**Robotic random orbital polishing head**

**Who needs it and why**
- A rental firm hires out robot polishing cells for paint, gelcoat and moulded parts. Crews change weekly, handling is rough, and the firm repairs units between hires.

**What it must do**
- Drive 77 mm discs on a 12 mm orbit, 4,000 to 8,000 rpm, with a wet pad of up to 20 g.
- Work all day at up to 50 N contact force, which the arm supplies.
- Run on 48 V DC and 350 W. The drive electronics stay in the cell's cabinet.
- IP66, wet or dry, in air up to 40 °C.

**What it must fit**
- Robot wrist to ISO 9409-1-80-6-M8. Above the mounting face, a 150 mm circle belongs to the wrist.
- The cell's cable, which comes down along the arm and ends in an M17 plug.
- Pads with a 1/4-20 UNC stud, shared with our rotary head and sold as spares.

**Size and mass**
- At most 130 mm from mounting face to the face that takes the disc, and 115 mm wide.
- At most 130 mm from the flange axis on the cable side.
- The lowest 35 mm, disc and orbit included, inside a 100 mm circle.
- At most 1.4 kg.

**Hard use and repair**
- Survive 200 N pushed down on the cable connection.
- 2,000 running hours before bearings are renewed.
- Change pads with one hand tool, on the arm.
- Renew the pad's bearing on a bench, without opening the motor.
- Replace a damaged cable or a damaged motor separately.
- A later dry-sanding version must take a dust hose on the same body.

**Business**
- 400 a year. A premium product: reliability comes before price, but tooling must suit the volume.
- The maker has a general machine shop with sheet-metal, printing and electronics assembly, and outside suppliers for castings, mouldings, extrusions, heat treatment and coatings.

# The design

**What the orbit demands**

The crank is 6 mm. With 50 N of contact and a friction coefficient of 1, drag needs 50 × 0.006 = 0.30 N m. At 8,000 rpm (838 rad/s), about 0.125 kg of bearing, spindle and pad orbits and pulls 0.125 × 0.006 × 838² = 527 N. Without the bearing's 44 g outer ring it is 0.081 kg, which puts about 340 N through the bearing; I design for 350 N. The orbit loads the head far more than the polishing does.

**Decisions**

1. **Motor in line with the flange, direct drive.** A motor beside the pad would need a belt in the slurry. With a 58 mm case next to a 64 mm fan, the axes stand 61 mm apart and the case reaches 90 mm out, where the cable connection must go. In line, everything stacks to 117 mm.
   - A frameless brushless kit has a 48 mm stator, a 20 mm stack and a 28 mm rotor. Its rated 0.36 N m asks for 0.36 / (2π × 0.014² × 0.020) = 14.6 kPa of gap shear.
   - At top speed that is 0.36 × 838 = 302 W. With an estimated 32 W of losses that makes 334 W, too close to 350 W to promise; the 0.30 N m of drag needs 251 + 32 = 283 W. The 0.7 N m peak is for 10 s and lower speed.
   - Three Hall latches read the rotor's own magnets, which stand 3.7 mm out of the stack. There is no encoder magnet to set.

2. **A closed motor in an open housing.** A fully closed housing would shed 32 W through its skin: π × 0.063 × 0.0885 m² at 10 W/m²K gives 0.18 W/K, a rise of about 180 K, less what the arm draws off. An open motor would drown. So the motor is sealed as a unit of its own, and air runs between its fins and the barrel.
   - Air enters seven upper slots and passes inside the lock ring. A radial fan on the shaft throws it out of ten lower slots.
   - At an estimated 1.4 W/K the case rises 32 / 1.4 = 23 K.

3. **Pad bearing and fan as one bench unit.** Drag at the pad face acts 26.6 mm below the middle of the bearing: 50 N × 26.6 mm = 1.3 N m of tilt, and more by the disc's thickness, besides the orbiting pull. Contact on one edge adds up to 50 N × 37 mm = 1.9 N m. A single-row ball bearing would let the pad rock. I use a double-row angular contact 3201, 12 × 32 × 15.9 mm, in an offset seat in the fan. The fan comes off the shaft by screws, so bearing and spindle are pressed on the bench and no press force reaches the motor.

4. **Balance in two planes.** The orbiting 750 g mm needs dense metal low down. A steel half disc 8.4 mm thick does it; aluminium would need 8.4 × 7.85 / 2.7 = 24 mm, which isn't there. The disc hangs 2.3 mm below the skirt and clears the pad by 1.2 mm, its screw heads by 1 mm. A solid sector and three brass slugs in the fan, on the pad's side, answer the remaining couple.
   - Two M4 × 20 screws clamp the half disc through the fan and end 0.8 mm below the motor's retainer. Their seats are only 3.8 mm deep. Seats 2 mm deeper would need 18 mm screws, and a common 20 mm screw would then hit the retainer 1.2 mm before its head clamps, so the weight could come loose at speed. As it is, a 16 mm screw ends short of the thread, and a 25 mm one stands out so far that the pad won't go on.
   - The seats are 9 mm wide. At 7.5 mm they would leave about 20 g mm too much steel in the weight.

5. **Shaft bearings that don't creep.** Their load turns with the crank, so both outer rings are pressed in. A 6001 below takes the thrust. Its aluminium seat can lose its grip when hot, so the bearing stands 0.15 mm out of its cap and a screwed retainer clamps it. A 608 above slides on the shaft against a 40 N wave spring.

6. **Keeping water out.** Each motor cap has an O-ring on its spigot, and another lies between the retainer and the lower cap. The wire exit is potted. A PTFE lip runs on a hardened 15 mm land at π × 0.015 × 133 = 6.3 m/s. The shaft's 45 mm head turns 0.5 mm under the retainer and flings spray away.

7. **Connector on an arm of its own.** A side-facing connector on the barrel leaves 98 mm for shell, plug and cable bend, and hangs the cable beside the work. Instead a 5 mm aluminium plate under the flange holds an upright M17 connector 97.6 mm out.
   - The 200 N push bends the plate hardest across its two M8 holes: 200 × 63 / (38 × 5² / 6) = 80 MPa. The 6061-T6 yields near 240 MPa.
   - Three phase wires and a signal cable run through a 10.2 mm conduit to a sealed plug in the hollow of the flange. With the flange off, motor and harness part there.
   - The conduit is open to the wet housing, so the connector's back is potted 12 mm deep.

8. **One way in for the motor.** A 2.5 mm pin in the housing enters a notch in the motor. It is wider than the 1.9 mm fin gaps, so a motor turned wrong stops too low for the M60 lock ring to start.

9. **A pad that tightens itself.** Seen from the robot the shaft turns clockwise, so drag tightens the right-hand thread. A 1 mm washer leaves 3.5 mm between skirt and pad for a thin 17 mm spanner. It enters on the side away from the counterweight, which leaves too little room on its own side.

10. **Dust ports now, hose later.** The skirt has two 30 × 8 mm ports, closed by screwed covers.

**Making 400 a year**

- Housing, flange, caps, retainer, lock ring and fan: 6061-T6, turned, then milled or drilled, and anodised. Castings would need tooling and still need all the bores cut.
- Connection plate: milled 6061-T6.
- Motor case: sawn from finned 6063-T6 extrusion, because milling 42 gaps would be slow. All three seats are bored in one chucking.
- Shaft and spindle: 42CrMo4, turned, hardened and ground.
- Counterweight: laser-cut S235, faced to thickness because thickness sets the balance.
- Port covers: laser-sintered PA12, with no mould to pay for.
- Small pieces: balance slugs turned from brass; pad washer, band and rating plate laser-cut; sensor board in FR4.
- Pad: turned steel stud, moulded PA6-GF30 plate, foamed polyurethane. Spares and the rotary head share these moulds.
- Bought: motor kit, bearings, seals, connector, plugs, conduit and fasteners.

**Assembly and service**

1. Heat the case to 140 °C and drop the stator in over its pin.
2. Press the lower bearing into its cap, add retainer and seal, and press in the shaft. Fit ring, key, rotor and spring.
3. Lower the case over the rotor, fit the upper cap with bearing and sensor board, pot the grommet and test the motor.
4. Slide the motor in from the pad end and tighten the lock ring.
5. On the bench, bond the slugs into the fan and press in bearing and spindle. Screw on the fan, then the counterweight.
6. Lay in the potted harness, plug it in, and close with plate and flange.
7. Fit covers and pad.

**Check against the brief**

- 77 mm discs, 12 mm orbit: met. The backing pad is 74.2 mm, so a disc overhangs it by 1.4 mm all round.
- 50 N on 350 W: met by calculation, with 283 W; the all-day heat run at 40 °C is to be tested.
- 4,000 to 8,000 rpm on 48 V: the top speed isn't shown. At 5.6 A a phase the back-EMF reaches √6 × 302 / (3 × 5.6) = 44 V, before the winding's own drop. The motor's maker must work out whether it needs fewer turns.
- Drive in the cabinet: met; the head's only electronics are Hall latches and a thermistor.
- IP66: to be tested. The pad's bearing sits outside the sealed motor, with only its own seals and a close lip. If they leak, the fan's cup needs a shaft seal.
- ISO flange, M17, 1/4-20: met.
- Height 117 mm of 130, width 103 mm of 115, cable side 116.5 mm of 130: met.
- Lowest 35 mm: met; the disc sweeps 89 mm of 100, and the conduit's loop stays 38 mm above the pad's face.
- Wrist circle: met; the connector shell starts 88 mm from the axis, against 75.
- Mass: met by my sum of the pieces, about 1.25 kg against 1.4 kg, to be weighed. The specified 1.1 kg is too low and must be corrected.
- 200 N on the connector: met by calculation, with 80 MPa in the plate, under 240 MPa even if the holes' edges double it, and 50 N on each of the connector's four M3 screws.
- 2,000 hours: to be tested. The pad's bearing is estimated at 4,000 hours at top speed. The motor's two bearings and the grease life are still to be worked out.
- Pad change, bench bearing change, separate cable and motor: met. Parting cable and motor means taking the head off the arm.
- Dust hose: ports provided; the hose fitting isn't in the model yet and must be drawn before suction can be tested.
- Cost: not costed, nor are the extrusion die and the pad's moulds set against 400 a year.

**Trade-offs I accept**

- Balance suits a 15 g pad. At 10 or 20 g, 5 g × 6 mm is left, which is 21 N at top speed. Whether the arm bears that stays open until the buyer says; if not, 10 g and 20 g pads each need a half disc of their own thickness.

design.py (build123d, millimetres) builds the pieces and their assembly, and ends with product, the parts list, where each made piece names the folder of its shop programs. Its other words: bodies: what moves as one, the first standing still; joins: how the copies of a body hold; joints: a tree, each at 0 in the pose drawn; flexible: thin and springy; cables: drawn only; order: each copy with the way it comes from, and how far; show: about six seconds of the product at work; stands: false if it is held, hung or bolted down; mounted: what a wall, door or bench holds; part_of: the larger machine; in_place: wound, tied or threaded where it sits; carries: the load of its use; yearly: how many are made in a year; spec: the ratings, loads, sizes and flows of such a product; drives: what moves each axis; tools: tool points with their payload. Part 1 of 2:

FILE: design.py
"""Robotic random orbital polishing head: 77 mm pad, 12 mm orbit, 48 V brushless motor."""
import math

from build123d import *


EDGE = 0.4  # broken edges and lead-ins
SLIP = 0.04  # comes off a pilot's diameter
SNUG = 0.02  # play of the locating dowels
PRESS = 0.02  # interference of pins, hubs and plugs
HOUSED = 0.015  # N7, of outer rings in aluminium: the upper bearing's stays tight 55 K warmer, the lower one's is clamped, the spindle's lies between shoulders
SEAT, FLOAT = 0.01, 0.01  # interference of the fixed inner rings, and play of the floating one
SHRINK = 0.06  # of the stator in its case; 0.03 is left 50 K warmer
CLEAR = {2: 2.2, 2.5: 2.9, 3: 3.4, 4: 4.5, 8: 9}  # clearance holes
SINK = {3: 6.72, 4: 8.96}  # ISO 10642 heads
CAP_HEAD = {2.5: (4.5, 2), 3: (5.5, 2.5), 4: (7, 3)}  # ISO 4762 heads and their keys

# Orbit
ECCENTRIC = 6
CRANK_ANGLE = 215

# Backing pad
PAD_D, HOOK_T = 74.2, 2
HOOK_CLOTH_T, HOOK_W, HOOK_WIRE, HOOK_ROW_W, RIM_HOOKS = 0.7, 1.1, 0.3, 0.5, 130
FOAM_H, FOAM_RIM, FOAM_TOP_D, FOAM_ROUND = 11, 1.4, 56.6, 2
PAD_PLATE_D, PAD_PLATE_T, PAD_PLATE_PROUD = 53, 3.5, 0.5
STUD_D, STUD_PITCH, STUD_L = 6.35, 1.27, 10  # 1/4-20 UNC
STUD_FLANGE_D, STUD_FLANGE_T, STUD_COLLAR_D, STUD_COLLAR_H = 27, 1.5, 17, 1  # the spindle's nose clamps on steel
STUD_RELIEF_D, STUD_RELIEF_W = 4.7, 2
STUD_KEY_D, STUD_KEY_R, STUD_KEYS = 3, 11, 4  # the plate's plastic keys through these holes
PAD_WASHER_D, PAD_WASHER_BORE, PAD_WASHER_T = 16.5, 6.6, 1  # sets the pad's gap to the skirt, and lies within the spindle's flats

# Ball bearings, all sealed (2RS) and C3: bore, outside, width, shoulder of the inner ring
UPPER_BEARING = (8, 22, 7, 12.5)  # 608
LOWER_BEARING = (12, 28, 8, 17.1)  # 6001
PAD_BEARING, PAD_BEARING_ROWS = (12, 32, 15.9, 17.2), 2  # 3201, angular contact, for the overhung pad
RING_T, RING_GROOVE_D, RING_GROOVE_W = 1, 11.5, 1.1  # DIN 471 12 x 1

# Pad spindle, for a 17 mm spanner up to 3 thick
NOSE_D, NOSE_H, NOSE_FLATS = 20, 2.5, 17
SPINDLE_COLLAR_D, SPINDLE_COLLAR_H = 16.6, 4.1
SPINDLE_END, SPINDLE_THREAD_L = 1.9, 12

# Motor shaft, from the underside of its head
HEAD_D, HEAD_T, HEAD_RELIEF_D, HEAD_RELIEF_H, HEAD_RELIEF_ROUND = 45, 4.3, 22, 2.3, 0.8
SEAL_LAND_D, SEAL_LAND_TOP = 15, 8.6
ROTOR_SEAT_D, ROTOR_SEAT_FROM = 10, 22.3
SHAFT_TOP = 53.5
KEY_W, KEY_L, KEYWAY_DEPTH = 3, 12, 1.8  # DIN 6885
WEIGHT_SCREWS, WEIGHT_SCREW_L, WEIGHT_SCREW_SEAT = [(-17, 7), (-17, -7)], 20, 3.8  # the tips stay inside the head, which runs close under the retainer
FAN_SCREW_R, FAN_SCREW_ANGLES, FAN_SCREW_L = 19.5, (-78, 78), 20
FAN_DOWEL_X, FAN_DOWEL_IN = -18.5, 4

# Fan, which carries the spindle's bearing and the upper balance weights
FAN_D, FAN_FLOOR, FAN_HUB_D, FAN_FOOT_D, FAN_RECESS = 64, 2, 48, 49, 4.2
BLADES, BLADE_T, BLADE_H, BLADE_ROOT_R, BLADE_SWEEP = 12, 1.8, 7.2, 4.1, 15
SOLID_GAPS = 2  # gaps on the pad's side that stay filled, against the couple
SLUG_D, SLUG_R, SLUG_ANGLES = 6, 28, (-18, 0, 18)
CUP_D, CUP_LIP_T, CUP_LIP_BORE, CUP_RELIEF_D, CUP_RELIEF_H = 36, 1.2, 17.2, 28, 0.4

# Counterweight: a half disc that hangs below the skirt, matched to a polishing pad of 10 to 20 g
WEIGHT_R, WEIGHT_HANG = 27.8, 2.3
WEIGHT_T, WEIGHT_CORNER, WEIGHT_PLAY, WEIGHT_COUNTERBORE = 8.4, 4.1, 0.5, 9  # faced to thickness, which sets the balance

# Frameless motor kit, nine slots and six poles, 22 turns of 0.8 mm wire a tooth
STATOR_D, STATOR_BORE, STACK_H, SLOTS = 48, 29, 20, 9
YOKE_R, TOOTH_W, SHOE_R, SLOT_OPENING = 21.5, 4.5, 15.5, 2
INSULATOR_T, COIL_FROM, COIL_TO, COIL_W, COIL_HEAD, COIL_CORNER, COIL_GAP = 0.6, 15.7, 20.7, 13.6, 4, 5.5, 0.4
POTTING_D, POTTING_BORE, POTTING_H = 42, 29.6, 4.4
BEAD_D, BEAD_R, BEAD_ANGLE = 1.6, 17, -20  # the thermistor, between two coil heads
ROTOR_D, SLEEVE_T, ROTOR_CORE_D, POLES, POLE_GAP = 28, 0.3, 22, 6, 1.5
ROTOR_OVERHANG, ROTOR_RECESS_D = 3.7, 17  # the magnets stand out of the stack for the Hall latches

# Motor case and caps
MOTOR_ANGLE = 20
CASE_D, CASE_H, CASE_LOWER_BORE, CASE_UPPER_BORE = 58, 29.4, 47, 48.1
RIBS, FLUTE_ROOT_D, FLUTE_W, RIB_HALF_ANGLE, FOOT_HALF_ANGLE = 6, 51, 9.5, 17, 20
FIN_GAPS, FIN_GAP_W, FIN_PITCH = 7, 1.9, 6.5  # between two ribs; the pitch in degrees
STATOR_PIN_L, STATOR_PIN_IN, STATOR_PIN_UP = 6, 1, 3
CAP_SCREW_D, CAP_SCREW_R, CAP_SCREW_L, CAP_TAP_L, LUG_T, FOOT_H, LOWER_FOOT_H = 2.5, 26.6, 8, 6.5, 3, 6.5, 7.5
SPIGOT_H, O_RING, O_GROOVE_DEPTH, O_GROOVE_W, O_GROOVE_AT = 4.5, 1.5, 1.2, 2, 1.2
LOWER_BOSS_D, LOWER_BEARING_DROP, LOWER_CAP_BORE, LOWER_SPIGOT_BORE = 46, 9, 24, 42.4
BEARING_PROUD = 0.15  # the lower bearing stands out of its cap, so that the retainer clamps its outer ring against creep
DOME_D, DOME_H, UPPER_SPIGOT_BORE = 46.4, 8.5, 43.6
UPPER_BOSS_D, UPPER_BOSS_DROP, UPPER_RELIEF_D, BOARD_SEAT, WIRE_ROOM_H = 25.8, 0.5, 19.5, 2.8, 7
WIRE_ROOM_W, WIRE_ROOMS = 8, [(-50, 94), (146, 258)]
GROMMET_D, GROMMET_HEAD_D, GROMMET_HEAD_H, GROMMET_L, GROMMET_ANGLE = 7, 8.6, 0.8, 2.5, -10
GROMMET_BARB_D, GROMMET_SQUEEZE = 7.8, 0.3
NOTCH_W, NOTCH_FROM, CASE_NOTCH_H = 2.6, 27.5, 6.5
RETAINER_T, RETAINER_SCREW_R, RETAINER_RELIEF, RETAINER_LIP, RETAINER_BORE = 3.8, 18.5, 0.3, 0.5, 15.6
RETAINER_PILOT_D, RETAINER_RIM_H, RETAINER_SCREW_L, RETAINER_TAP_L = 43.4, 1.3, 8, 5.5
SEAL_D, SEAL_H, SEAL_LIP_T, SEAL_SQUEEZE = 21, 3, 0.5, 0.1
FACE_RING_BORE, FACE_RING, FACE_GROOVE_D, FACE_GROOVE_H = 29, 1, 31.2, 0.7  # O-ring between retainer and cap
WAVE_WASHER_D, WAVE_WASHER_BORE, WAVE_WASHER_T, WAVE_GAP, WAVE_PRESS = 12, 8.5, 0.3, 4, 0.2
WAVE_TURNS, WAVES, WAVE_L, WAVE_FLAT = 5, 3, 6.4, 2.2
LOCK_THREAD_D, LOCK_PITCH, LOCK_RING_BORE, LOCK_RING_H = 60, 1, 54.5, 5  # M60 x 1
LOCK_CHAMFER, LOCK_BORE_CHAMFER, LOCK_SLOTS, LOCK_SLOT_W, LOCK_SLOT_H = 0.6, 0.3, 4, 4, 1.5

# Rotor position sensor: three Hall latches, each over a slot of the stator
BOARD_T, BOARD_IN_R, BOARD_OUT_R, BOARD_FROM, BOARD_TO, BOARD_CORNER = 1, 13.1, 21.6, 58, 298, 1
BOARD_SCREW_R, BOARD_SCREW_ANGLES, BOARD_SCREW_L, BOARD_TAP_L = 18.9, (120, 284), 4, 3.6
HALL_R, HALL_ANGLES = 15.4, (180, 220, 260)
SOCKET_ANGLE, SOCKET_W, SOCKET_TABS_W, SOCKET_L, SOCKET_H = 70, 6.2, 7, 2.7, 1.75  # JST SUR, five ways

# The plug between motor and harness, in the hollow of the flange's pilot
PLUG_X, PLUG_D, PLUG_H, PLUG_BASE_H, PLUG_OUTLET_W, PLUG_OUTLET = -4.5, 13, 10.4, 6.4, 7, 3
PLUG_NOSE_D, PLUG_NOSE_H, PLUG_KEY_FLAT, PLUG_PEG_L, PLUG_PEG_W, PLUG_PEG_PLAY = 10, 5, 0.8, 8, 4.2, 0.1

# Housing, from its lower rim
HOUSING_Z, HOUSING_H = 17, 88.5
LIP_D, LIP_H, GROOVE_D, GROOVE_W = 73, 1, 71, 1.5
SKIRT_D, SKIRT_TOP, CONE_TOP, BARREL_D = 76.5, 23.5, 27, 63
SKIRT_BORE, SKIRT_BORE_H = 66, 22.3
LOCK_THREAD_TOP, LOCK_RELIEF_D, LOCK_RELIEF_W = 28.3, 60.2, 2
MOTOR_BORE, MOTOR_SHOULDER, UPPER_BORE, DECK_T, PILOT_D = 58.5, 71, 52, 8.5, 28
DECK_FLOOR_T = 1.2
VENT_L, VENT_H = 18.8, 5.6
UPPER_VENT_Z, UPPER_VENT_ANGLES = 75.6, range(45, 360, 45)
LOWER_VENT_Z, LOWER_VENT_ANGLES = 18.7, range(0, 360, 36)
PORT_Z, PORT_L, PORT_H = 9.5, 30, 8
BODY_SCREW_R, BODY_SCREW_ANGLES, BODY_SCREW_L = 18, range(45, 360, 90), 20
DOWEL_D, DOWEL_L, DOWEL_X, DOWEL_HOLE = 3, 12, -23, 4.2
# The pin is wider than the gaps between the motor's fins: turned wrong, the motor stops too low for the lock ring to start.
MOTOR_PIN_D, MOTOR_PIN_L, MOTOR_PIN_R, MOTOR_PIN_OUT = 2.5, 20, 28, 12.5
CHANNEL_FROM, CHANNEL_W, CHANNEL_DEPTH, CHANNEL_CORNER, WEB_X, NOTCH_D = 3, 13.6, 11.2, 2, 30.25, 8.5
BAND_Z, BAND_H, BAND_T, BAND_GAP = 28, 43.5, 0.25, 0.4

# Port covers: angle from the middle, lower edge, upper edge, thickness
COVER_ROWS = [(0, -7, 6.5, 4.3), (12, -7, 6.5, 4.3), (23, -7, 6.5, 4.3), (32, -7, 6.5, 4.3), (38, -7, 6.5, 4.3),
              (42, -6.7, 6.5, 4.1), (45, -5.5, 6.2, 3.6), (47.5, -3.9, 5.4, 2.8), (49.5, -2.1, 4.2, 1.8), (50.5, -0.8, 3, 0.9)]
COVER_SCREW_ANGLE, COVER_SCREW_UP, COVER_SCREW_L = 37, 0.5, 8
COVER_SEAT, COVER_SEAT_D = 3.2, 8.4
COVER_PLUG, COVER_PLUG_PLAY = 1.5, 0.3

# Connection plate and connector
PLATE_T, PLATE_W, PLATE_TIP, PLATE_CORNER = 5, 56, 116.5, 5
CONNECTOR_X, CONNECTOR_HOLE, CONNECTOR_SCREW_PITCH, CONNECTOR_SCREW_L = 97.6, 19, 21, 10
SHELL_FLANGE, SHELL_FLANGE_H, SHELL_CROSS_W, SHELL_EAR_FROM, SHELL_EAR_TO = 26, 6.8, 14.8, 1.5, 5
SHELL_BEAD_L, SHELL_BEAD_W, SHELL_BEAD_H = 19, 1, 0.15
SHELL_THREAD_D, SHELL_THREAD_L = 17, 5  # M17 x 1
SHELL_D, SHELL_FLATS, SHELL_BACK, SHELL_BORE, SHELL_TOP = 19.2, 17.4, 14.3, 13.6, 21.3
NUT_D, NUT_H, NUT_FLATS, NUT_FLAT_H, NUT_ANGLE = 19.4, 13.6, 18.5, 6, 55
INSERT_FROM, INSERT_TO, CONTACT_R = 2, 11, 4.2
BACK_POTTING_H = 12  # behind the insert
CAP_Z, CAP_H, CAP_WALL, CAP_GRIP = 10.4, 22, 0.9, 0.1
LABEL_X, LABEL_L, LABEL_W, LABEL_T, LABEL_CORNER = 66, 28, 50, 0.5, 2

# Robot flange, ISO 9409-1-80-6-M8
FLANGE_D, FLANGE_T, SPIGOT_D, FLANGE_SPIGOT_H = 103, 6.5, 50, 4.5
BOLT_CIRCLE, BOLT_ANGLES = 80, range(30, 360, 60)
PIN_D, PIN_L, PIN_DEPTH = 8, 12, 5
FLANGE_RECESS_D, PILOT_H, PILOT_BORE, PILOT_BORE_TOP = 46, 6.5, 24, 4.7
POCKET_D, POCKET_R, POCKET_DEPTH, POCKET_ANGLES = 22, 38, 4.5, range(-120, 180, 60)  # between the bolts, to spare the arm

# Corrugated conduit: each bend is a radius and an angle, to the left
CONDUIT_D, CONDUIT_ROOT_D, CONDUIT_BORE, RIB_PITCH, RIB_W = 10.2, 8.3, 6.5, 2.8, 1.5
CONDUIT_DROP, CONDUIT_INSIDE, CONDUIT_IN_NUT = 5.4, 6, 7
UPPER_BENDS = [(12, -28), (36, -34)]
LOWER_BENDS = [(38, 30), (12, 97), (24, 25)]
WIRE_D, THIN_WIRE_D, WIRE_SPREAD, LEAD_RING_R = 1.7, 1, 1.1, 1.9
LEAD_BEND_R, LEAD_TURN, WIRE_BEND_R, WIRE_LEAN = 7.2, 5, 6.8, 16  # the two bundles pass side by side in the deck's channel

# Heights above the pad's face
FOAM_Z = HOOK_T
PAD_TOP = FOAM_Z + FOAM_H + PAD_PLATE_PROUD
SPINDLE_Z = PAD_TOP + PAD_WASHER_T
PAD_BEARING_Z = SPINDLE_Z + SPINDLE_COLLAR_H
SHAFT_Z = PAD_BEARING_Z + PAD_BEARING[2]
WEIGHT_Z = HOUSING_Z - WEIGHT_HANG
LOWER_BEARING_Z = SHAFT_Z + SEAL_LAND_TOP
CASE_Z = LOWER_BEARING_Z + LOWER_BEARING_DROP
STACK_Z = SHAFT_Z + ROTOR_SEAT_FROM
STACK_TOP = STACK_Z + STACK_H
UPPER_CAP_Z = CASE_Z + CASE_H
UPPER_BEARING_Z = UPPER_CAP_Z - UPPER_BOSS_DROP
BOARD_Z = UPPER_CAP_Z + BOARD_SEAT - BOARD_T
LOCK_RING_Z = CASE_Z - LOWER_FOOT_H - LOCK_RING_H
PLUG_SEAT_Z = HOUSING_Z + HOUSING_H - DECK_T + DECK_FLOOR_T
PLATE_Z = HOUSING_Z + HOUSING_H
FLANGE_Z = PLATE_Z + PLATE_T
ROBOT_FACE_Z = FLANGE_Z + FLANGE_T
CONDUIT_Z = PLATE_Z - CONDUIT_DROP
NUT_Z = PLATE_Z - SHELL_BACK - NUT_H

RIB_D, LOWER_BOSS_H = MOTOR_BORE - 2 * SLIP, LOWER_BEARING_DROP - BEARING_PROUD
ROTOR_SEAT_TOP, KEY_Z = UPPER_BEARING_Z - WAVE_GAP - SHAFT_Z, ROTOR_SEAT_FROM + STACK_H / 2
ROTOR_H = STACK_H + ROTOR_OVERHANG
SPINDLE_L = SPINDLE_COLLAR_H + PAD_BEARING[2] + SPINDLE_END
BAND_WRAP = 360 - math.degrees(2 * BAND_GAP / BARREL_D)
FAN_BOTTOM, WEIGHT_SEAT, BLADE_FOOT = -PAD_BEARING[2] - CUP_LIP_T, WEIGHT_Z + WEIGHT_T - SHAFT_Z, FAN_RECESS - BLADE_H
CASE_STEP, STATOR_SEAT_D = STACK_Z - CASE_Z, STATOR_D - SHRINK
WIRE_ROOM_R = (UPPER_SPIGOT_BORE + UPPER_BOSS_D) / 4
FOOT_ANGLES, CAP_SCREW_ANGLES = range(0, 360, 120), range(60, 360, 120)
COVER_SCREW_ANGLES = [side + way * COVER_SCREW_ANGLE for side in (0, 180) for way in (-1, 1)]
CONNECTOR_SCREWS = [(x * CONNECTOR_SCREW_PITCH / 2, y * CONNECTOR_SCREW_PITCH / 2) for x in (-1, 1) for y in (-1, 1)]
BOTTOM, TOP = (Align.CENTER, Align.CENTER, Align.MIN), (Align.CENTER, Align.CENTER, Align.MAX)


def polar(radius, angle):
    return radius * math.cos(math.radians(angle)), radius * math.sin(math.radians(angle))


def circle_of(radius, angles, *z):
    return [(*polar(radius, angle), *z) for angle in angles]


def radial(angle, radius, z):
    """A plane that faces outward, its X level."""
    return Plane((*polar(radius, angle), z), x_dir=(*polar(1, angle + 90), 0), z_dir=(*polar(1, angle), 0))


def half_section(points):
    """The face to revolve about Z. A point is radius and height, and a third number rounds that corner."""
    with BuildSketch(Plane.XZ) as section:
        with BuildLine():
            Polyline([p[:2] for p in points], close=True)
        make_face()
        for r, z, size in (p for p in points if len(p) == 3):
            fillet(section.vertices().sort_by_distance((r, z, 0))[0], size)
    return section.sketch


def ring_section(bore, outside, z0, z1, edge, inner):
    a, b = bore / 2, outside / 2
    return half_section([(a + inner, z0), (b - edge, z0), (b, z0 + edge), (b, z1 - edge), (b - edge, z1), (a + inner, z1), (a, z1 - inner), (a, z0 + inner)])


def arc_slots(radius, width, spans):
    """Curved slots about the axis, each between two angles."""
    with BuildSketch() as slots:
        for start, end in spans:
            SlotArc(Edge.make_circle(radius, start_angle=start, end_angle=end), width)
    return slots.sketch


def between(angles, margin):
    return [(a + margin, a + 360 / len(angles) - margin) for a in angles]


FLUTE_R = (FLUTE_ROOT_D + FLUTE_W) / 2
FLUTE_SPANS, RELIEF_SPANS = between(range(0, 360, 360 // RIBS), RIB_HALF_ANGLE), between(FOOT_ANGLES, FOOT_HALF_ANGLE)
FAN_SCREWS = circle_of(FAN_SCREW_R, FAN_SCREW_ANGLES)
GROMMET_AT = polar(WIRE_ROOM_R, GROMMET_ANGLE)

# Place in its bundle and diameter of each of the motor's leads: Hall cable, thermistor pair and three phases; then of the harness's four wires
LEADS = list(zip(circle_of(LEAD_RING_R, range(144, 504, 72)), (WIRE_D, THIN_WIRE_D, WIRE_D, WIRE_D, WIRE_D)))
WIRES = [((x * WIRE_SPREAD, y * WIRE_SPREAD), WIRE_D) for x, y in ((-1, 1), (1, 1), (1, -1), (-1, -1))]


def flutes():
    """The six air channels through each cap, in line with the case's fins."""
    return arc_slots(FLUTE_R, FLUTE_W, FLUTE_SPANS)


# ---------------------------------------------------------------- housing and what is fixed to it

def housing_outside():
    lip, groove, skirt, barrel = LIP_D / 2, GROOVE_D / 2, SKIRT_D / 2, BARREL_D / 2
    under_skirt = LIP_H + GROOVE_W
    return [(lip - 0.3, 0), (lip, 0.3), (lip, LIP_H), (groove, LIP_H), (groove, under_skirt), (skirt, under_skirt),
            (skirt, SKIRT_TOP), (barrel, CONE_TOP, 1.5), (barrel, HOUSING_H - 0.3), (barrel - 0.3, HOUSING_H)]


def housing_inside():
    skirt, thread, relief, motor, upper = (d / 2 for d in (SKIRT_BORE, LOCK_THREAD_D, LOCK_RELIEF_D, MOTOR_BORE, UPPER_BORE))
    relief_top, deck = LOCK_THREAD_TOP + LOCK_RELIEF_W, HOUSING_H - DECK_T
    return [(skirt + EDGE, 0), (skirt, EDGE), (skirt, SKIRT_BORE_H, 0.4), (thread, SKIRT_BORE_H), (thread, LOCK_THREAD_TOP),
            (relief, LOCK_THREAD_TOP), (relief, relief_top), (motor + 0.2, relief_top), (motor, relief_top + 0.6), (motor, MOTOR_SHOULDER), (upper, MOTOR_SHOULDER),
            (upper, deck, 0.4), (0, deck)]


def pilot_bore():
    """Takes the flange's pilot; the motor's socket stands on its floor."""
    pilot, floor = PILOT_D / 2, PLUG_SEAT_Z - HOUSING_Z
    return [(pilot + EDGE, HOUSING_H), (pilot, HOUSING_H - EDGE), (pilot, floor), (0, floor)]


def vent_length(outside_d, x):
    """A vent's length at x from the axis: its round ends run toward the axis."""
    half = math.asin(VENT_L / outside_d) - VENT_H / outside_d
    return 2 * x * math.tan(half) + VENT_H


def make_vent(outside_d, bore):
    with BuildPart() as vent:
        for x in (bore / 2 - 3, outside_d / 2 + 0.5):
            with BuildSketch(radial(0, x, 0)):
                SlotOverall(vent_length(outside_d, x), VENT_H)
        loft(ruled=True)
    return vent.part


def conduit_channel():
    with BuildSketch() as channel:
        with Locations((CHANNEL_FROM, 0)):
            Rectangle(WEB_X - CHANNEL_FROM, CHANNEL_W, align=(Align.MIN, Align.CENTER))
        fillet(channel.vertices(), CHANNEL_CORNER)
    return channel.sketch


def peg_slot():
    with BuildSketch() as slot:
        with Locations((PLUG_X, 0)):
            SlotOverall(PLUG_PEG_L + PLUG_PEG_PLAY, PLUG_PEG_W + PLUG_PEG_PLAY)
    return slot.sketch


def make_housing():
    upper_vent, lower_vent = make_vent(BARREL_D, UPPER_BORE), make_vent(SKIRT_D, SKIRT_BORE)
    with BuildPart() as housing:
        revolve(half_section(housing_outside() + pilot_bore() + housing_inside()[::-1]), Axis.Z)
        for vent, z, angles in ((upper_vent, UPPER_VENT_Z, UPPER_VENT_ANGLES), (lower_vent, LOWER_VENT_Z, LOWER_VENT_ANGLES)):
            with Locations([Location((0, 0, z), (0, 0, a)) for a in angles]):
                add(vent, mode=Mode.SUBTRACT)
        with BuildSketch(Plane.YZ):
            with Locations((0, PORT_Z)):
                SlotOverall(PORT_L, PORT_H)
        extrude(amount=SKIRT_D, both=True, mode=Mode.SUBTRACT)
        with Locations([radial(a, SKIRT_D / 2, PORT_Z + COVER_SCREW_UP) for a in COVER_SCREW_ANGLES]):
            Cylinder(2, 8, align=TOP, mode=Mode.SUBTRACT)  # M4
        # The web at the end of the channel sits in one groove of the conduit.
        extrude(Pos(Z=HOUSING_H) * conduit_channel(), -CHANNEL_DEPTH, mode=Mode.SUBTRACT)
        extrude(Pos(Z=HOUSING_H) * peg_slot(), -DECK_T, mode=Mode.SUBTRACT)
        with BuildSketch(Plane.YZ.offset(WEB_X - 1)):
            with Locations((0, HOUSING_H)):
                SlotCenterToCenter(2 * CONDUIT_DROP, NOTCH_D, rotation=90)
        extrude(amount=4, mode=Mode.SUBTRACT)
        with Locations(circle_of(BODY_SCREW_R, BODY_SCREW_ANGLES, HOUSING_H)):
            Hole(2, DECK_T + 1)  # M4
        with Locations((DOWEL_X, 0, HOUSING_H)):
            Hole((DOWEL_D + SNUG) / 2, DECK_T + 1)
        with Locations((*polar(MOTOR_PIN_R, MOTOR_ANGLE), HOUSING_H)):
            Hole((MOTOR_PIN_D - PRESS) / 2, HOUSING_H - MOTOR_SHOULDER)
    return housing.part


def flange_outside():
    pilot, rim, spigot, top = (PILOT_D - SLIP) / 2, FLANGE_D / 2, (SPIGOT_D - 0.01) / 2, FLANGE_T + FLANGE_SPIGOT_H  # spigot h7
    return [(pilot - EDGE, -PILOT_H), (pilot, EDGE - PILOT_H), (pilot, 0), (rim - EDGE, 0), (rim, EDGE), (rim, FLANGE_T - EDGE),
            (rim - EDGE, FLANGE_T), (spigot, FLANGE_T), (spigot, top - 0.8), (spigot - 0.8, top)]


def make_robot_flange():
    with BuildPart() as flange:
        revolve(half_section([(0, -PILOT_H), *flange_outside(), (0, FLANGE_T + FLANGE_SPIGOT_H)]), Axis.Z)
        with Locations((0, 0, FLANGE_T)):
            Cylinder(FLANGE_RECESS_D / 2, FLANGE_SPIGOT_H, align=BOTTOM, mode=Mode.SUBTRACT)
        with Locations((0, 0, PILOT_BORE_TOP)):
            Cylinder(PILOT_BORE / 2, PILOT_H + PILOT_BORE_TOP, align=TOP, mode=Mode.SUBTRACT)
        with Locations(circle_of(POCKET_R, POCKET_ANGLES, FLANGE_T)):
            Hole(POCKET_D / 2, POCKET_DEPTH)
        with Locations(circle_of(BOLT_CIRCLE / 2, BOLT_ANGLES, FLANGE_T)):
            CounterSinkHole(CLEAR[8] / 2, CLEAR[8] / 2 + 0.3, counter_sink_angle=90)
        with Locations((-BOLT_CIRCLE / 2, 0, FLANGE_T)):
            CounterSinkHole((PIN_D - PRESS) / 2, PIN_D / 2 + 0.3, PIN_DEPTH, 90)
        with Locations(circle_of(BODY_SCREW_R, BODY_SCREW_ANGLES, FLANGE_T)):
            CounterSinkHole(CLEAR[4] / 2, SINK[4] / 2, counter_sink_angle=90)
        with Locations((DOWEL_X, 0, 0)):
            Cylinder((DOWEL_D + SNUG) / 2, DOWEL_HOLE, align=BOTTOM, mode=Mode.SUBTRACT)
    return flange.part


def plate_outline():
    with BuildSketch() as outline:
        Circle(BARREL_D / 2)
        Rectangle(PLATE_TIP, PLATE_W, align=(Align.MIN, Align.CENTER))
        fillet(outline.vertices().filter_by_position(Axis.X, 1, PLATE_TIP + 1), PLATE_CORNER)
    return outline.sketch


def make_connection_plate():
    with BuildPart() as plate:
        extrude(plate_outline(), PLATE_T)
        Hole(PILOT_D / 2)
        with Locations((CONNECTOR_X, 0)):
            Hole(CONNECTOR_HOLE / 2)
        chamfer(plate.edges().group_by(Axis.Z)[0] + plate.edges().group_by(Axis.Z)[-1], EDGE)
        with Locations(circle_of(BOLT_CIRCLE / 2, (BOLT_ANGLES[0], BOLT_ANGLES[-1]))):
            Hole(CLEAR[8] / 2)
        with Locations(circle_of(BODY_SCREW_R, BODY_SCREW_ANGLES)):
            Hole(CLEAR[4] / 2)
        with Locations((DOWEL_X, 0)):
            Hole((DOWEL_D - PRESS) / 2)
        with Locations([(CONNECTOR_X + x, y) for x, y in CONNECTOR_SCREWS]):
            Hole(1.5)  # M3
    return plate.part


def cover_section(angle, low, high, thick):
    inner, outer = SKIRT_D / 2 - 0.5, SKIRT_D / 2 + thick
    section = half_section([(inner, low), (outer, low, 0.85 * thick), (outer, high, 0.55 * thick), (inner, high)])
    return section.rotate(Axis.Z, angle)


def make_port_cover():
    rows = [(-angle, *sizes) for angle, *sizes in COVER_ROWS[:0:-1]] + COVER_ROWS
    with BuildPart() as cover:
        loft([cover_section(*row) for row in rows])
        Cylinder(SKIRT_D / 2, 3 * PORT_H, mode=Mode.SUBTRACT)
        with BuildSketch(Plane.YZ):
            SlotOverall(PORT_L - 2 * COVER_PLUG_PLAY, PORT_H - 2 * COVER_PLUG_PLAY)
        extrude(until=Until.NEXT)
        Cylinder(SKIRT_D / 2 - COVER_PLUG, 3 * PORT_H, mode=Mode.SUBTRACT)
        with Locations([radial(a, SKIRT_D / 2 + COVER_SEAT, COVER_SCREW_UP) for a in COVER_SCREW_ANGLES[:2]]):
            Cylinder(COVER_SEAT_D / 2, COVER_SEAT, align=BOTTOM, mode=Mode.SUBTRACT)
            Cylinder(CLEAR[4] / 2, 2 * COVER_SEAT, align=TOP, mode=Mode.SUBTRACT)
    return cover.part


def make_band():
    """A self-adhesive film round the barrel; its ends meet under the conduit."""
    with BuildPart() as band:
        with BuildSketch(Plane.XZ):
            with Locations((BARREL_D / 2, 0)):
                Rectangle(BAND_T, BAND_H, align=Align.MIN)
        revolve(axis=Axis.Z, revolution_arc=BAND_WRAP)
    return band.part


def label_outline():
    with BuildSketch() as outline:
        RectangleRounded(LABEL_L, LABEL_W, LABEL_CORNER)
    return outline.sketch


def make_rating_plate():
    with BuildPart() as label:
        extrude(label_outline(), LABEL_T)
    return label.part


# ---------------------------------------------------------------- motor: fixed pieces

def case_inside():
    low, seat, high, stack_top = CASE_LOWER_BORE / 2, STATOR_SEAT_D / 2, CASE_UPPER_BORE / 2, CASE_STEP + STACK_H
    return [(low + 0.3, 0), (low, 0.8), (low, CASE_STEP), (seat, CASE_STEP), (seat, stack_top), (high, stack_top + 0.5), (high, CASE_H - 0.8), (high + 0.3, CASE_H)]


def case_profile():
    """The extruded section: seven air gaps between each two of the six ribs."""
    angles = [(rib + 0.5) * 360 / RIBS + (k - (FIN_GAPS - 1) / 2) * FIN_PITCH for rib in range(RIBS) for k in range(FIN_GAPS)]
    with BuildSketch() as profile:
        Circle(CASE_D / 2)
        with Locations([Location(polar(CASE_D / 2, a), a) for a in angles]):
            SlotOverall(CASE_D - FLUTE_ROOT_D, FIN_GAP_W, mode=Mode.SUBTRACT)
    return profile.sketch


def pin_notch():
    """Takes the housing's pin, through the upper cap and into the case."""
    with BuildSketch() as notch:
        SlotCenterPoint((RIB_D / 2, 0), (NOTCH_FROM, 0), NOTCH_W)
    return notch.sketch


def make_motor_case():
    with BuildPart() as case:
        extrude(case_profile(), CASE_H)
        revolve(half_section([(0, 0), *case_inside(), (0, CASE_H)]), Axis.Z, mode=Mode.SUBTRACT)
        extrude(Pos(Z=CASE_H) * pin_notch(), -CASE_NOTCH_H, mode=Mode.SUBTRACT)
        with Locations(circle_of(CAP_SCREW_R, CAP_SCREW_ANGLES, 0) + circle_of(CAP_SCREW_R, CAP_SCREW_ANGLES, CASE_H)):
            Hole(CAP_SCREW_D / 2, CAP_TAP_L)  # M2.5
        with Locations(radial(0, CASE_D / 2, CASE_STEP + STATOR_PIN_UP)):
            Hole((MOTOR_PIN_D - PRESS) / 2, STATOR_PIN_L)  # for the pin that keys the stator
    return case.part


def spigot_outside(bore, way):
    """A cap's spigot with its O-ring groove, from the flange outward."""
    r, root = (bore - SLIP) / 2, bore / 2 - O_GROOVE_DEPTH
    points = [(r, 0), (r, O_GROOVE_AT), (root, O_GROOVE_AT), (root, O_GROOVE_AT + O_GROOVE_W), (r, O_GROOVE_AT + O_GROOVE_W),
              (r, SPIGOT_H - EDGE), (r - EDGE, SPIGOT_H)]
    return [(x, way * z) for x, z in points]


def lower_cap_inside():
    seat, top = (LOWER_BEARING[1] - HOUSED) / 2, LOWER_BEARING[2] - LOWER_BEARING_DROP
    groove, floor = FACE_GROOVE_D / 2, FACE_GROOVE_H - LOWER_BOSS_H
    return [(groove, -LOWER_BOSS_H), (groove, floor, 0.4), (seat + 0.3, floor), (seat, floor + 0.3), (seat, top), (LOWER_CAP_BORE / 2, top),
            (LOWER_CAP_BORE / 2, 0), (LOWER_SPIGOT_BORE / 2, 0), (LOWER_SPIGOT_BORE / 2, SPIGOT_H)]


def lower_cap_outside():
    pilot, rib = (RETAINER_PILOT_D - SLIP) / 2, RIB_D / 2
    return [(pilot - 0.3, -LOWER_BOSS_H), (pilot, 0.3 - LOWER_BOSS_H), (pilot, -LOWER_FOOT_H), (rib - EDGE, -LOWER_FOOT_H), (rib, EDGE - LOWER_FOOT_H), (rib, 0)]


def relief_radius(body_d):
    return (body_d + EDGE + FLUTE_W) / 2


def cap_reliefs(body_d):
    """Room for the screw heads and the air between a cap's three feet."""
    return arc_slots(relief_radius(body_d), FLUTE_W, RELIEF_SPANS)


def make_lower_cap():
    with BuildPart() as cap:
        revolve(half_section(lower_cap_outside() + spigot_outside(CASE_LOWER_BORE, 1) + lower_cap_inside()[::-1]), Axis.Z)
        extrude(flutes(), -LOWER_FOOT_H, mode=Mode.SUBTRACT)
        extrude(Pos(Z=-LUG_T) * cap_reliefs(LOWER_BOSS_D), -LOWER_FOOT_H, mode=Mode.SUBTRACT)
        with Locations(circle_of(CAP_SCREW_R, CAP_SCREW_ANGLES, -LUG_T / 2)):
            Hole(CLEAR[CAP_SCREW_D] / 2, LUG_T / 2)
        with Locations(circle_of(RETAINER_SCREW_R, FOOT_ANGLES, -LOWER_BOSS_H)):
            Hole(1.5, RETAINER_TAP_L)  # M3, blind so that the motor stays shut
    return cap.part


def upper_cap_inside():
    """The bearing's outer ring is pressed in, since its load turns with the crank."""
    bore, seat, relief, shoulder = UPPER_SPIGOT_BORE / 2, (UPPER_BEARING[1] - HOUSED) / 2, UPPER_RELIEF_D / 2, UPPER_BEARING[2] - UPPER_BOSS_DROP
    return [(bore, -SPIGOT_H), (bore, BOARD_SEAT), (UPPER_BOSS_D / 2, BOARD_SEAT), (UPPER_BOSS_D / 2, -UPPER_BOSS_DROP), (seat + EDGE, -UPPER_BOSS_DROP),
            (seat, EDGE - UPPER_BOSS_DROP), (seat, shoulder), (relief, shoulder), (relief, WIRE_ROOM_H), (0, WIRE_ROOM_H)]


def upper_cap_outside():
    dome, rib = DOME_D / 2, RIB_D / 2
    return [(rib, 0), (rib, FOOT_H - EDGE), (rib - EDGE, FOOT_H), (dome, FOOT_H), (dome, DOME_H - 0.8), (dome - 0.8, DOME_H)]


def wire_rooms():
    return arc_slots(WIRE_ROOM_R, WIRE_ROOM_W, WIRE_ROOMS)


def make_upper_cap():
    with BuildPart() as cap:
        revolve(half_section(spigot_outside(CASE_UPPER_BORE, -1)[::-1] + upper_cap_outside() + [(0, DOME_H)] + upper_cap_inside()[::-1]), Axis.Z)
        extrude(flutes(), FOOT_H, mode=Mode.SUBTRACT)
        extrude(Pos(Z=LUG_T) * cap_reliefs(DOME_D), FOOT_H, mode=Mode.SUBTRACT)
        extrude(wire_rooms(), WIRE_ROOM_H, mode=Mode.SUBTRACT)
        extrude(pin_notch(), FOOT_H, mode=Mode.SUBTRACT)
        with Locations(circle_of(CAP_SCREW_R, CAP_SCREW_ANGLES, LUG_T / 2)):
            Hole(CLEAR[CAP_SCREW_D] / 2, LUG_T / 2)
        with Locations(GROMMET_AT):
            Hole(GROMMET_D / 2)
        with Locations(circle_of(BOARD_SCREW_R, BOARD_SCREW_ANGLES, BOARD_SEAT)):
            Hole(1, BOARD_TAP_L)  # M2
    return cap.part


def retainer_inside():
    """The lip runs close round the shaft and keeps the spray off the seal; the rim centres the retainer on the lower cap."""
    bore, seat, relief, pilot = (d / 2 for d in (RETAINER_BORE, SEAL_D, LOWER_CAP_BORE, RETAINER_PILOT_D))
    step, top = RETAINER_T - RETAINER_RELIEF, RETAINER_T + RETAINER_RIM_H
    return [(bore, 0), (bore, RETAINER_LIP), (seat, RETAINER_LIP), (seat, step - EDGE), (seat + EDGE, step), (relief, step), (relief, RETAINER_T),
            (pilot, RETAINER_T), (pilot, top - 0.3), (pilot + 0.3, top)]


def make_bearing_retainer():
    with BuildPart() as retainer:
        revolve(half_section([(LOWER_BOSS_D / 2, 0), (LOWER_BOSS_D / 2, RETAINER_T + RETAINER_RIM_H), *retainer_inside()[::-1]]), Axis.Z)
        with Locations([Location(at, (180, 0, 0)) for at in circle_of(RETAINER_SCREW_R, FOOT_ANGLES, 0)]):
            CounterSinkHole(CLEAR[3] / 2, SINK[3] / 2, RETAINER_T, 90)
    return retainer.part


def make_lock_ring():
    with BuildPart() as ring:
        revolve(ring_section(LOCK_RING_BORE, LOCK_THREAD_D, 0, LOCK_RING_H, LOCK_CHAMFER, LOCK_BORE_CHAMFER), Axis.Z)
        with PolarLocations(LOCK_RING_BORE / 2, LOCK_SLOTS):
            Box(LOCK_THREAD_D - LOCK_RING_BORE + 2, LOCK_SLOT_W, LOCK_SLOT_H, align=BOTTOM, mode=Mode.SUBTRACT)
    return ring.part


def board_outline():
    with BuildSketch() as outline:
        with BuildLine():
            outer = CenterArc((0, 0), BOARD_OUT_R, BOARD_FROM, BOARD_TO - BOARD_FROM)
            inner = CenterArc((0, 0), BOARD_IN_R, BOARD_FROM, BOARD_TO - BOARD_FROM)
            Line(outer @ 0, inner @ 0)
            Line(outer @ 1, inner @ 1)
        make_face()
        fillet(outline.vertices(), BOARD_CORNER)
    return outline.sketch


def make_sensor_board():
    with BuildPart() as board:
        extrude(board_outline(), BOARD_T, dir=(0, 0, 1))
        with Locations(circle_of(BOARD_SCREW_R, BOARD_SCREW_ANGLES)):
            Hole(CLEAR[2] / 2)
    return board.part


# ---------------------------------------------------------------- motor: turning pieces

def shaft_outside():
    """The upper journal is a sliding fit: the load turns with it, so the inner ring doesn't creep."""
    head, land, groove = (HEAD_D - SLIP) / 2, SEAL_LAND_D / 2, RING_GROOVE_D / 2
    lower, rotor, upper = (LOWER_BEARING[0] + SEAT) / 2, (ROTOR_SEAT_D + PRESS) / 2, (UPPER_BEARING[0] - FLOAT) / 2
    ring = SEAL_LAND_TOP + LOWER_BEARING[2]
    return [(head - EDGE, 0), (head, EDGE), (head, HEAD_T - EDGE), (head - EDGE, HEAD_T), (land, HEAD_T, 0.4), (land, SEAL_LAND_TOP - 1), (land - EDGE, SEAL_LAND_TOP),
            (lower, SEAL_LAND_TOP), (lower, ring), (groove, ring), (groove, ring + RING_GROOVE_W), (lower, ring + RING_GROOVE_W),
            (lower, ROTOR_SEAT_FROM - 0.3), (lower - 0.3, ROTOR_SEAT_FROM), (rotor, ROTOR_SEAT_FROM), (rotor, ROTOR_SEAT_TOP - 0.3),
            (rotor - 0.3, ROTOR_SEAT_TOP), (upper, ROTOR_SEAT_TOP), (upper, SHAFT_TOP - EDGE), (upper - EDGE, SHAFT_TOP)]


def make_shaft():
    """Its head bears on the outer ring of the spindle's bearing, and flings spray away from the seal."""
    with BuildPart() as shaft:
        revolve(half_section([(0, 0), *shaft_outside(), (0, SHAFT_TOP)]), Axis.Z)
        with Locations((ECCENTRIC, 0)):
            Hole(HEAD_RELIEF_D / 2, HEAD_RELIEF_H)
        fillet(shaft.edges().filter_by_position(Axis.Z, HEAD_RELIEF_H - 0.1, HEAD_RELIEF_H + 0.1), HEAD_RELIEF_ROUND)
        with Locations(WEIGHT_SCREWS):
            Hole(2)  # M4
        with Locations(FAN_SCREWS):
            Hole(1.5)  # M3
        with Locations((FAN_DOWEL_X, 0)):
            Hole((DOWEL_D - PRESS) / 2)
        with BuildSketch(radial(0, ROTOR_SEAT_D / 2 - KEYWAY_DEPTH, KEY_Z)):
            SlotOverall(KEY_L, KEY_W, rotation=90)
        extrude(amount=KEY_W, mode=Mode.SUBTRACT)
    return shaft.part


def fan_gap():
    """The room between two blades, about +X; the blades lean back from the radius."""
    with BuildSketch() as gap:
        half = 180 / BLADES
        sides = []
        for way in (-1, 1):
            along = Vector(polar(1, way * half + BLADE_SWEEP))
            middle = Vector(polar(SLUG_R, way * half)) + Vector(along.Y, -along.X) * way * BLADE_T / 2
            sides.append([middle - along * 8, middle + along * 16][::-way])
        Polygon(*sides[0], *sides[1], align=None)
        Circle(FAN_HUB_D / 2, mode=Mode.SUBTRACT)
        fillet(gap.vertices().sort_by_distance((0, 0, 0))[:2], BLADE_ROOT_R)
    return gap.sketch


GAP_ANGLES = [(k + (SOLID_GAPS + 1) / 2) * 360 / BLADES for k in range(BLADES - SOLID_GAPS)]


def fan_outside():
    foot, rim, floor = FAN_FOOT_D / 2, FAN_D / 2, BLADE_FOOT - FAN_FLOOR
    return [(foot - EDGE, FAN_BOTTOM), (foot, FAN_BOTTOM + EDGE), (foot, floor, 1), (rim - 0.3, floor), (rim, floor + 0.3), (rim, FAN_RECESS)]


def cup_inside():
    """The seat of the spindle's bearing, about the offset axis; the lip under it runs close round the spindle."""
    seat, relief, lip, floor = (PAD_BEARING[1] - HOUSED) / 2, CUP_RELIEF_D / 2, CUP_LIP_BORE / 2, -PAD_BEARING[2]
    return [(seat + 0.3, 0), (seat, -0.8), (seat, floor), (relief, floor), (relief, floor - CUP_RELIEF_H), (lip, floor - CUP_RELIEF_H), (lip, FAN_BOTTOM)]


def weight_sector(radius, play):
    """The side that faces away from the pad, clear of the bearing's cup."""
    with BuildSketch() as sector:
        Circle(radius)
        split(bisect_by=Plane.YZ.offset(-WEIGHT_PLAY - play), keep=Keep.BOTTOM)
        with Locations((ECCENTRIC, 0)):
            Circle(CUP_D / 2 + play, mode=Mode.SUBTRACT)
        fillet(sector.vertices(), WEIGHT_CORNER)
    return sector.sketch


def weight_seat():
    return weight_sector(FAN_D / 2, 0)


def make_fan():
    """Pilots on the shaft's head, is clocked by a dowel and held by four screws, two of them the counterweight's."""
    seat, gap = HEAD_D / 2, fan_gap()
    with BuildPart() as fan:
        revolve(half_section([(0, FAN_BOTTOM), *fan_outside(), (seat + EDGE, FAN_RECESS), (seat, FAN_RECESS - EDGE), (seat, 0), (0, 0)]), Axis.Z)
        revolve(Pos(X=ECCENTRIC) * half_section([(0, 0), *cup_inside(), (0, FAN_BOTTOM)]), Axis((ECCENTRIC, 0, 0), (0, 0, 1)), mode=Mode.SUBTRACT)
        extrude([Pos(Z=BLADE_FOOT) * gap.rotate(Axis.Z, a).face() for a in GAP_ANGLES], BLADE_H, dir=(0, 0, 1), mode=Mode.SUBTRACT)
        extrude(Pos(Z=FAN_BOTTOM) * weight_seat(), WEIGHT_SEAT - FAN_BOTTOM, dir=(0, 0, 1), mode=Mode.SUBTRACT)
        with Locations(WEIGHT_SCREWS):
            Hole(CLEAR[4] / 2)
        with Locations([Location((x, y, FAN_BOTTOM), (180, 0, 0)) for x, y in FAN_SCREWS]):
            CounterSinkHole(CLEAR[3] / 2, SINK[3] / 2, counter_sink_angle=90)
        with Locations((FAN_DOWEL_X, 0)):
            Hole((DOWEL_D + SNUG) / 2)
        with Locations(circle_of(SLUG_R, SLUG_ANGLES, FAN_RECESS)):
            Hole(SLUG_D / 2, BLADE_H)
    return fan.part


def make_balance_slug():
    with BuildPart() as slug:
        Cylinder((SLUG_D - SLIP) / 2, BLADE_H, align=BOTTOM)
        chamfer(slug.edges().filter_by(GeomType.CIRCLE).sort_by(Axis.Z)[0], 0.6)
    return slug.part


def weight_outline():
    return weight_sector(WEIGHT_R, WEIGHT_PLAY)


def make_counterweight():
    with BuildPart() as weight:
        extrude(weight_outline(), WEIGHT_T, dir=(0, 0, 1))
        with Locations([Location((x, y, 0), (180, 0, 0)) for x, y in WEIGHT_SCREWS]):
            CounterBoreHole(CLEAR[4] / 2, WEIGHT_COUNTERBORE / 2, WEIGHT_SCREW_SEAT)
    return weight.part

# ---------------------------------------------------------------- spindle and backing pad

def spindle_outside():
    nose, collar, seat, groove = NOSE_D / 2, SPINDLE_COLLAR_D / 2, (PAD_BEARING[0] + SEAT) / 2, RING_GROOVE_D / 2
    ring = SPINDLE_COLLAR_H + PAD_BEARING[2]
    return [(nose - 0.3, 0), (nose, 0.3), (nose, NOSE_H), (collar, NOSE_H, 0.4), (collar, SPINDLE_COLLAR_H), (seat, SPINDLE_COLLAR_H), (seat, ring),
            (groove, ring), (groove, ring + RING_GROOVE_W), (seat, ring + RING_GROOVE_W), (seat, SPINDLE_L - 0.3), (seat - 0.3, SPINDLE_L)]


def make_spindle():
    with BuildPart() as spindle:
        revolve(half_section([(0, 0), *spindle_outside(), (0, SPINDLE_L)]), Axis.Z)
        with GridLocations(0, NOSE_FLATS + 4, 1, 2):
            Box(NOSE_D, 4, SPINDLE_COLLAR_H, align=BOTTOM, mode=Mode.SUBTRACT)
        Hole(STUD_D / 2, SPINDLE_THREAD_L)  # 1/4-20 UNC
    return spindle.part


def make_washer(outside, bore, thick):
    with BuildPart() as washer:
        Cylinder(outside / 2, thick, align=BOTTOM)
        Hole(bore / 2)
    return washer.part


def make_pad_washer():
    return make_washer(PAD_WASHER_D, PAD_WASHER_BORE, PAD_WASHER_T)


def stud_outside():
    flange, collar, relief, thread = STUD_FLANGE_D / 2, STUD_COLLAR_D / 2, STUD_RELIEF_D / 2, STUD_D / 2
    return [(flange, -STUD_COLLAR_H - STUD_FLANGE_T), (flange, -STUD_COLLAR_H), (collar, -STUD_COLLAR_H), (collar, 0), (relief, 0),
            (relief, STUD_RELIEF_W), (thread, STUD_RELIEF_W), (thread, STUD_L - 0.8), (thread - 0.8, STUD_L)]


def make_pad_stud():
    with BuildPart() as stud:
        revolve(half_section([(0, -STUD_COLLAR_H - STUD_FLANGE_T), *stud_outside(), (0, STUD_L)]), Axis.Z)
        with PolarLocations(STUD_KEY_R, STUD_KEYS):
            Hole(STUD_KEY_D / 2)
    return stud.part


def make_pad_plate_blank():
    with BuildPart() as blank:
        revolve(half_section([(0, -PAD_PLATE_T), (PAD_PLATE_D / 2 + 0.06, -PAD_PLATE_T), (PAD_PLATE_D / 2, 0, 0.4), (0, 0)]), Axis.Z)
    return blank.part


def make_pad_plate():
    blank, stud = make_pad_plate_blank(), make_pad_stud()
    with BuildPart() as plate:
        add(blank)
        add(stud, mode=Mode.SUBTRACT)
    return plate.part


def make_pad_foam():
    blank, rim = make_pad_plate_blank(), PAD_D / 2
    with BuildPart() as foam:
        revolve(half_section([(0, 0), (rim, 0), (rim - 0.1, FOAM_RIM, 1), (FOAM_TOP_D / 2, FOAM_H, FOAM_ROUND), (0, FOAM_H)]), Axis.Z)
        with Locations((0, 0, FOAM_H + PAD_PLATE_PROUD)):
            add(blank, mode=Mode.SUBTRACT)
    return foam.part


def make_hook_face():
    row, tip = PAD_D / 2 - 1.5 * HOOK_ROW_W, HOOK_W / 2
    with BuildPart() as hook:
        with BuildSketch(radial(0, row, tip)):
            for radius, mode in ((tip, Mode.ADD), (tip - HOOK_WIRE, Mode.SUBTRACT)):
                Circle(radius, mode=mode)
                Rectangle(2 * radius, HOOK_T - HOOK_CLOTH_T - tip, align=(Align.CENTER, Align.MIN), mode=mode)
        extrude(amount=HOOK_ROW_W)
    with BuildPart() as face:
        Cylinder(row - 2 * HOOK_ROW_W, HOOK_T, align=BOTTOM)
        with Locations((0, 0, HOOK_T)):
            Cylinder(PAD_D / 2, HOOK_CLOTH_T, align=TOP)
        with PolarLocations(0, RIM_HOOKS):
            add(hook.part)
    return face.part


# ---------------------------------------------------------------- bought: motor kit

def teeth(outside_r):
    with BuildSketch() as star:
        with PolarLocations(outside_r / 2, SLOTS):
            Rectangle(outside_r, TOOTH_W)
        Circle(SHOE_R)
        Circle(STATOR_BORE / 2, mode=Mode.SUBTRACT)
    return star.sketch


def make_stator_stack():
    """The keyway behind one tooth takes the case's pin, which times the teeth to the Hall latches."""
    with BuildPart() as stack:
        revolve(half_section([(YOKE_R, 0), (STATOR_D / 2 - 0.2, 0), (STATOR_D / 2, 0.2), (STATOR_D / 2, STACK_H), (YOKE_R, STACK_H)]), Axis.Z)
        extrude(teeth(YOKE_R), STACK_H)
        with PolarLocations(SHOE_R - 1, SLOTS, start_angle=180 / SLOTS):
            Box(4, SLOT_OPENING, STACK_H, align=BOTTOM, mode=Mode.SUBTRACT)
        with Locations((STATOR_D / 2, 0)):
            Box(2 * STATOR_PIN_IN + 0.2, NOTCH_W, STACK_H, align=BOTTOM, mode=Mode.SUBTRACT)
    return stack.part


def make_stator_insulator():
    with BuildPart() as insulator:
        extrude(teeth(YOKE_R), INSULATOR_T)
        Cylinder(POTTING_D / 2, INSULATOR_T, align=BOTTOM, mode=Mode.INTERSECT)
    return insulator.part


def make_stator_coil():
    height = STACK_H + 2 * COIL_HEAD
    with BuildPart() as coil:
        with BuildSketch(Plane.YZ):
            RectangleRounded(COIL_W, height, COIL_CORNER)
            Rectangle(TOOTH_W, STACK_H + 2 * INSULATOR_T, mode=Mode.SUBTRACT)
        extrude(amount=YOKE_R)
        Cylinder(COIL_TO, height, mode=Mode.INTERSECT)
        Cylinder(COIL_FROM, height, mode=Mode.SUBTRACT)
        for way in (-1, 1):
            split(bisect_by=Plane((0, 0, 0), z_dir=(*polar(1, way * (180 / SLOTS - 90)), 0)).offset(COIL_GAP / 2))
    return coil.part


def coil_places():
    return [Location((0, 0, STACK_H / 2), (0, 0, k * 360 / SLOTS)) for k in range(SLOTS)]


def bead_place():
    """Where the thermistor touches both coil heads, from the stack's underside."""
    aside = abs(polar(BEAD_R, BEAD_ANGLE)[1]) - COIL_W / 2 + COIL_CORNER
    return (*polar(BEAD_R, BEAD_ANGLE), STACK_H + COIL_HEAD - COIL_CORNER + math.sqrt((COIL_CORNER + BEAD_D / 2) ** 2 - aside ** 2))


def make_thermistor():
    with BuildPart() as bead:
        Sphere(BEAD_D / 2)
    return bead.part


def make_stator_potting():
    """Filled epoxy, 1 W/mK, cast under vacuum: it leads the coils' heat into teeth and yoke."""
    stack, insulator, coil = make_stator_stack(), make_stator_insulator(), make_stator_coil()
    bore, heads, top = POTTING_BORE / 2, POTTING_D / 2, STACK_H + POTTING_H
    with BuildPart() as potting:
        revolve(half_section([(bore, -POTTING_H), (heads, -POTTING_H), (heads, 0), (YOKE_R, 0), (YOKE_R, STACK_H), (heads, STACK_H), (heads, top), (bore, top)]), Axis.Z)
        add(stack, mode=Mode.SUBTRACT)
        with Locations((0, 0, -INSULATOR_T), (0, 0, STACK_H)):
            add(insulator, mode=Mode.SUBTRACT)
        with Locations(coil_places()):
            add(coil, mode=Mode.SUBTRACT)
        with Locations(bead_place()):
            Sphere(BEAD_D / 2 + SNUG, mode=Mode.SUBTRACT)
            Cylinder(THIN_WIRE_D / 2, POTTING_H, align=BOTTOM, mode=Mode.SUBTRACT)
        with Locations([Rot(Z=GROMMET_ANGLE) * Pos(WIRE_ROOM_R + x, y, top) for (x, y), _ in LEADS[2:]]):
            Hole(WIRE_D / 2, POTTING_H - COIL_HEAD + 1)
    return potting.part


def make_rotor_core():
    with BuildPart() as core:
        revolve(ring_section(ROTOR_SEAT_D, ROTOR_CORE_D, 0, ROTOR_H, 0.3, 0.3), Axis.Z)
        with Locations((0, 0, ROTOR_SEAT_TOP - ROTOR_SEAT_FROM)):
            Cylinder(ROTOR_RECESS_D / 2, ROTOR_OVERHANG, align=BOTTOM, mode=Mode.SUBTRACT)
        Box(ROTOR_SEAT_D / 2 + KEY_W - KEYWAY_DEPTH + 0.2, KEY_W, ROTOR_H, align=(Align.MIN, Align.CENTER, Align.MIN), mode=Mode.SUBTRACT)
    return core.part


def make_rotor_magnet():
    with BuildPart() as magnet:
        Cylinder(ROTOR_D / 2 - SLEEVE_T, ROTOR_H, align=BOTTOM)
        Hole(ROTOR_CORE_D / 2)
        for angle in (90, 360 / POLES - 90):
            split(bisect_by=Plane((0, 0, 0), z_dir=(*polar(1, angle), 0)).offset(POLE_GAP / 2))
    return magnet.part


def make_sensor_socket():
    with BuildPart() as socket:
        Box(SOCKET_W, SOCKET_L, SOCKET_H, align=BOTTOM)
        with Locations((0, -0.8)):
            Box(SOCKET_TABS_W, 1.7, 0.2, align=BOTTOM)  # the soldered tabs
        with Locations((0, -0.6, 0.3)):
            Box(SOCKET_W - 1, SOCKET_L, SOCKET_H - 0.6, align=BOTTOM, mode=Mode.SUBTRACT)
    return socket.part


def make_sensor_plug():
    with BuildPart() as plug:
        with Locations((0, -0.6, 0.3)):
            Box(SOCKET_W - 1 + 2 * PRESS, SOCKET_L, SOCKET_H - 0.6, align=BOTTOM)
        with Locations((0, -SOCKET_L / 2 - 0.6, 0.1)):
            Box(SOCKET_W - 0.6, 1.2, SOCKET_H - 0.1, align=BOTTOM)
    return plug.part


# ---------------------------------------------------------------- bought: plugs, connector and conduit

def plug_body(height, outlet_z, wires):
    """One half of the motor's plug; its sealed wires leave toward +X."""
    with BuildPart() as body:
        Cylinder(PLUG_D / 2, height, align=BOTTOM)
        Box(PLUG_D / 2, PLUG_OUTLET_W, height, align=(Align.MIN, Align.CENTER, Align.MIN))
        for (x, y), size in wires:
            with Locations(radial(0, PLUG_D / 2, outlet_z) * Pos(y, x)):
                Hole(size / 2, 1)
    return body.part


def plug_nose(d):
    with BuildSketch() as nose:
        Circle(d / 2)
        split(bisect_by=Plane.YZ.offset(d / 2 - PLUG_KEY_FLAT), keep=Keep.BOTTOM)
    return nose.sketch


def make_motor_socket():
    body = plug_body(PLUG_BASE_H, PLUG_OUTLET, LEADS)
    with BuildPart() as socket:
        add(body)
        extrude(Pos(Z=PLUG_BASE_H) * plug_nose(PLUG_NOSE_D + 2 * PRESS), PLUG_NOSE_H)
        with BuildSketch():
            SlotOverall(PLUG_PEG_L, PLUG_PEG_W)
        extrude(amount=-DECK_FLOOR_T)
        chamfer(socket.edges().group_by(Axis.Z)[0] + socket.edges().group_by(Axis.Z)[-1], 0.3)
    return socket.part


def make_motor_plug():
    body = plug_body(PLUG_H, PLUG_H - PLUG_OUTLET, [((-x, y), size) for (x, y), size in WIRES])
    with BuildPart() as plug:
        add(body)
        extrude(plug_nose(PLUG_NOSE_D), PLUG_NOSE_H, mode=Mode.SUBTRACT)
    return plug.part
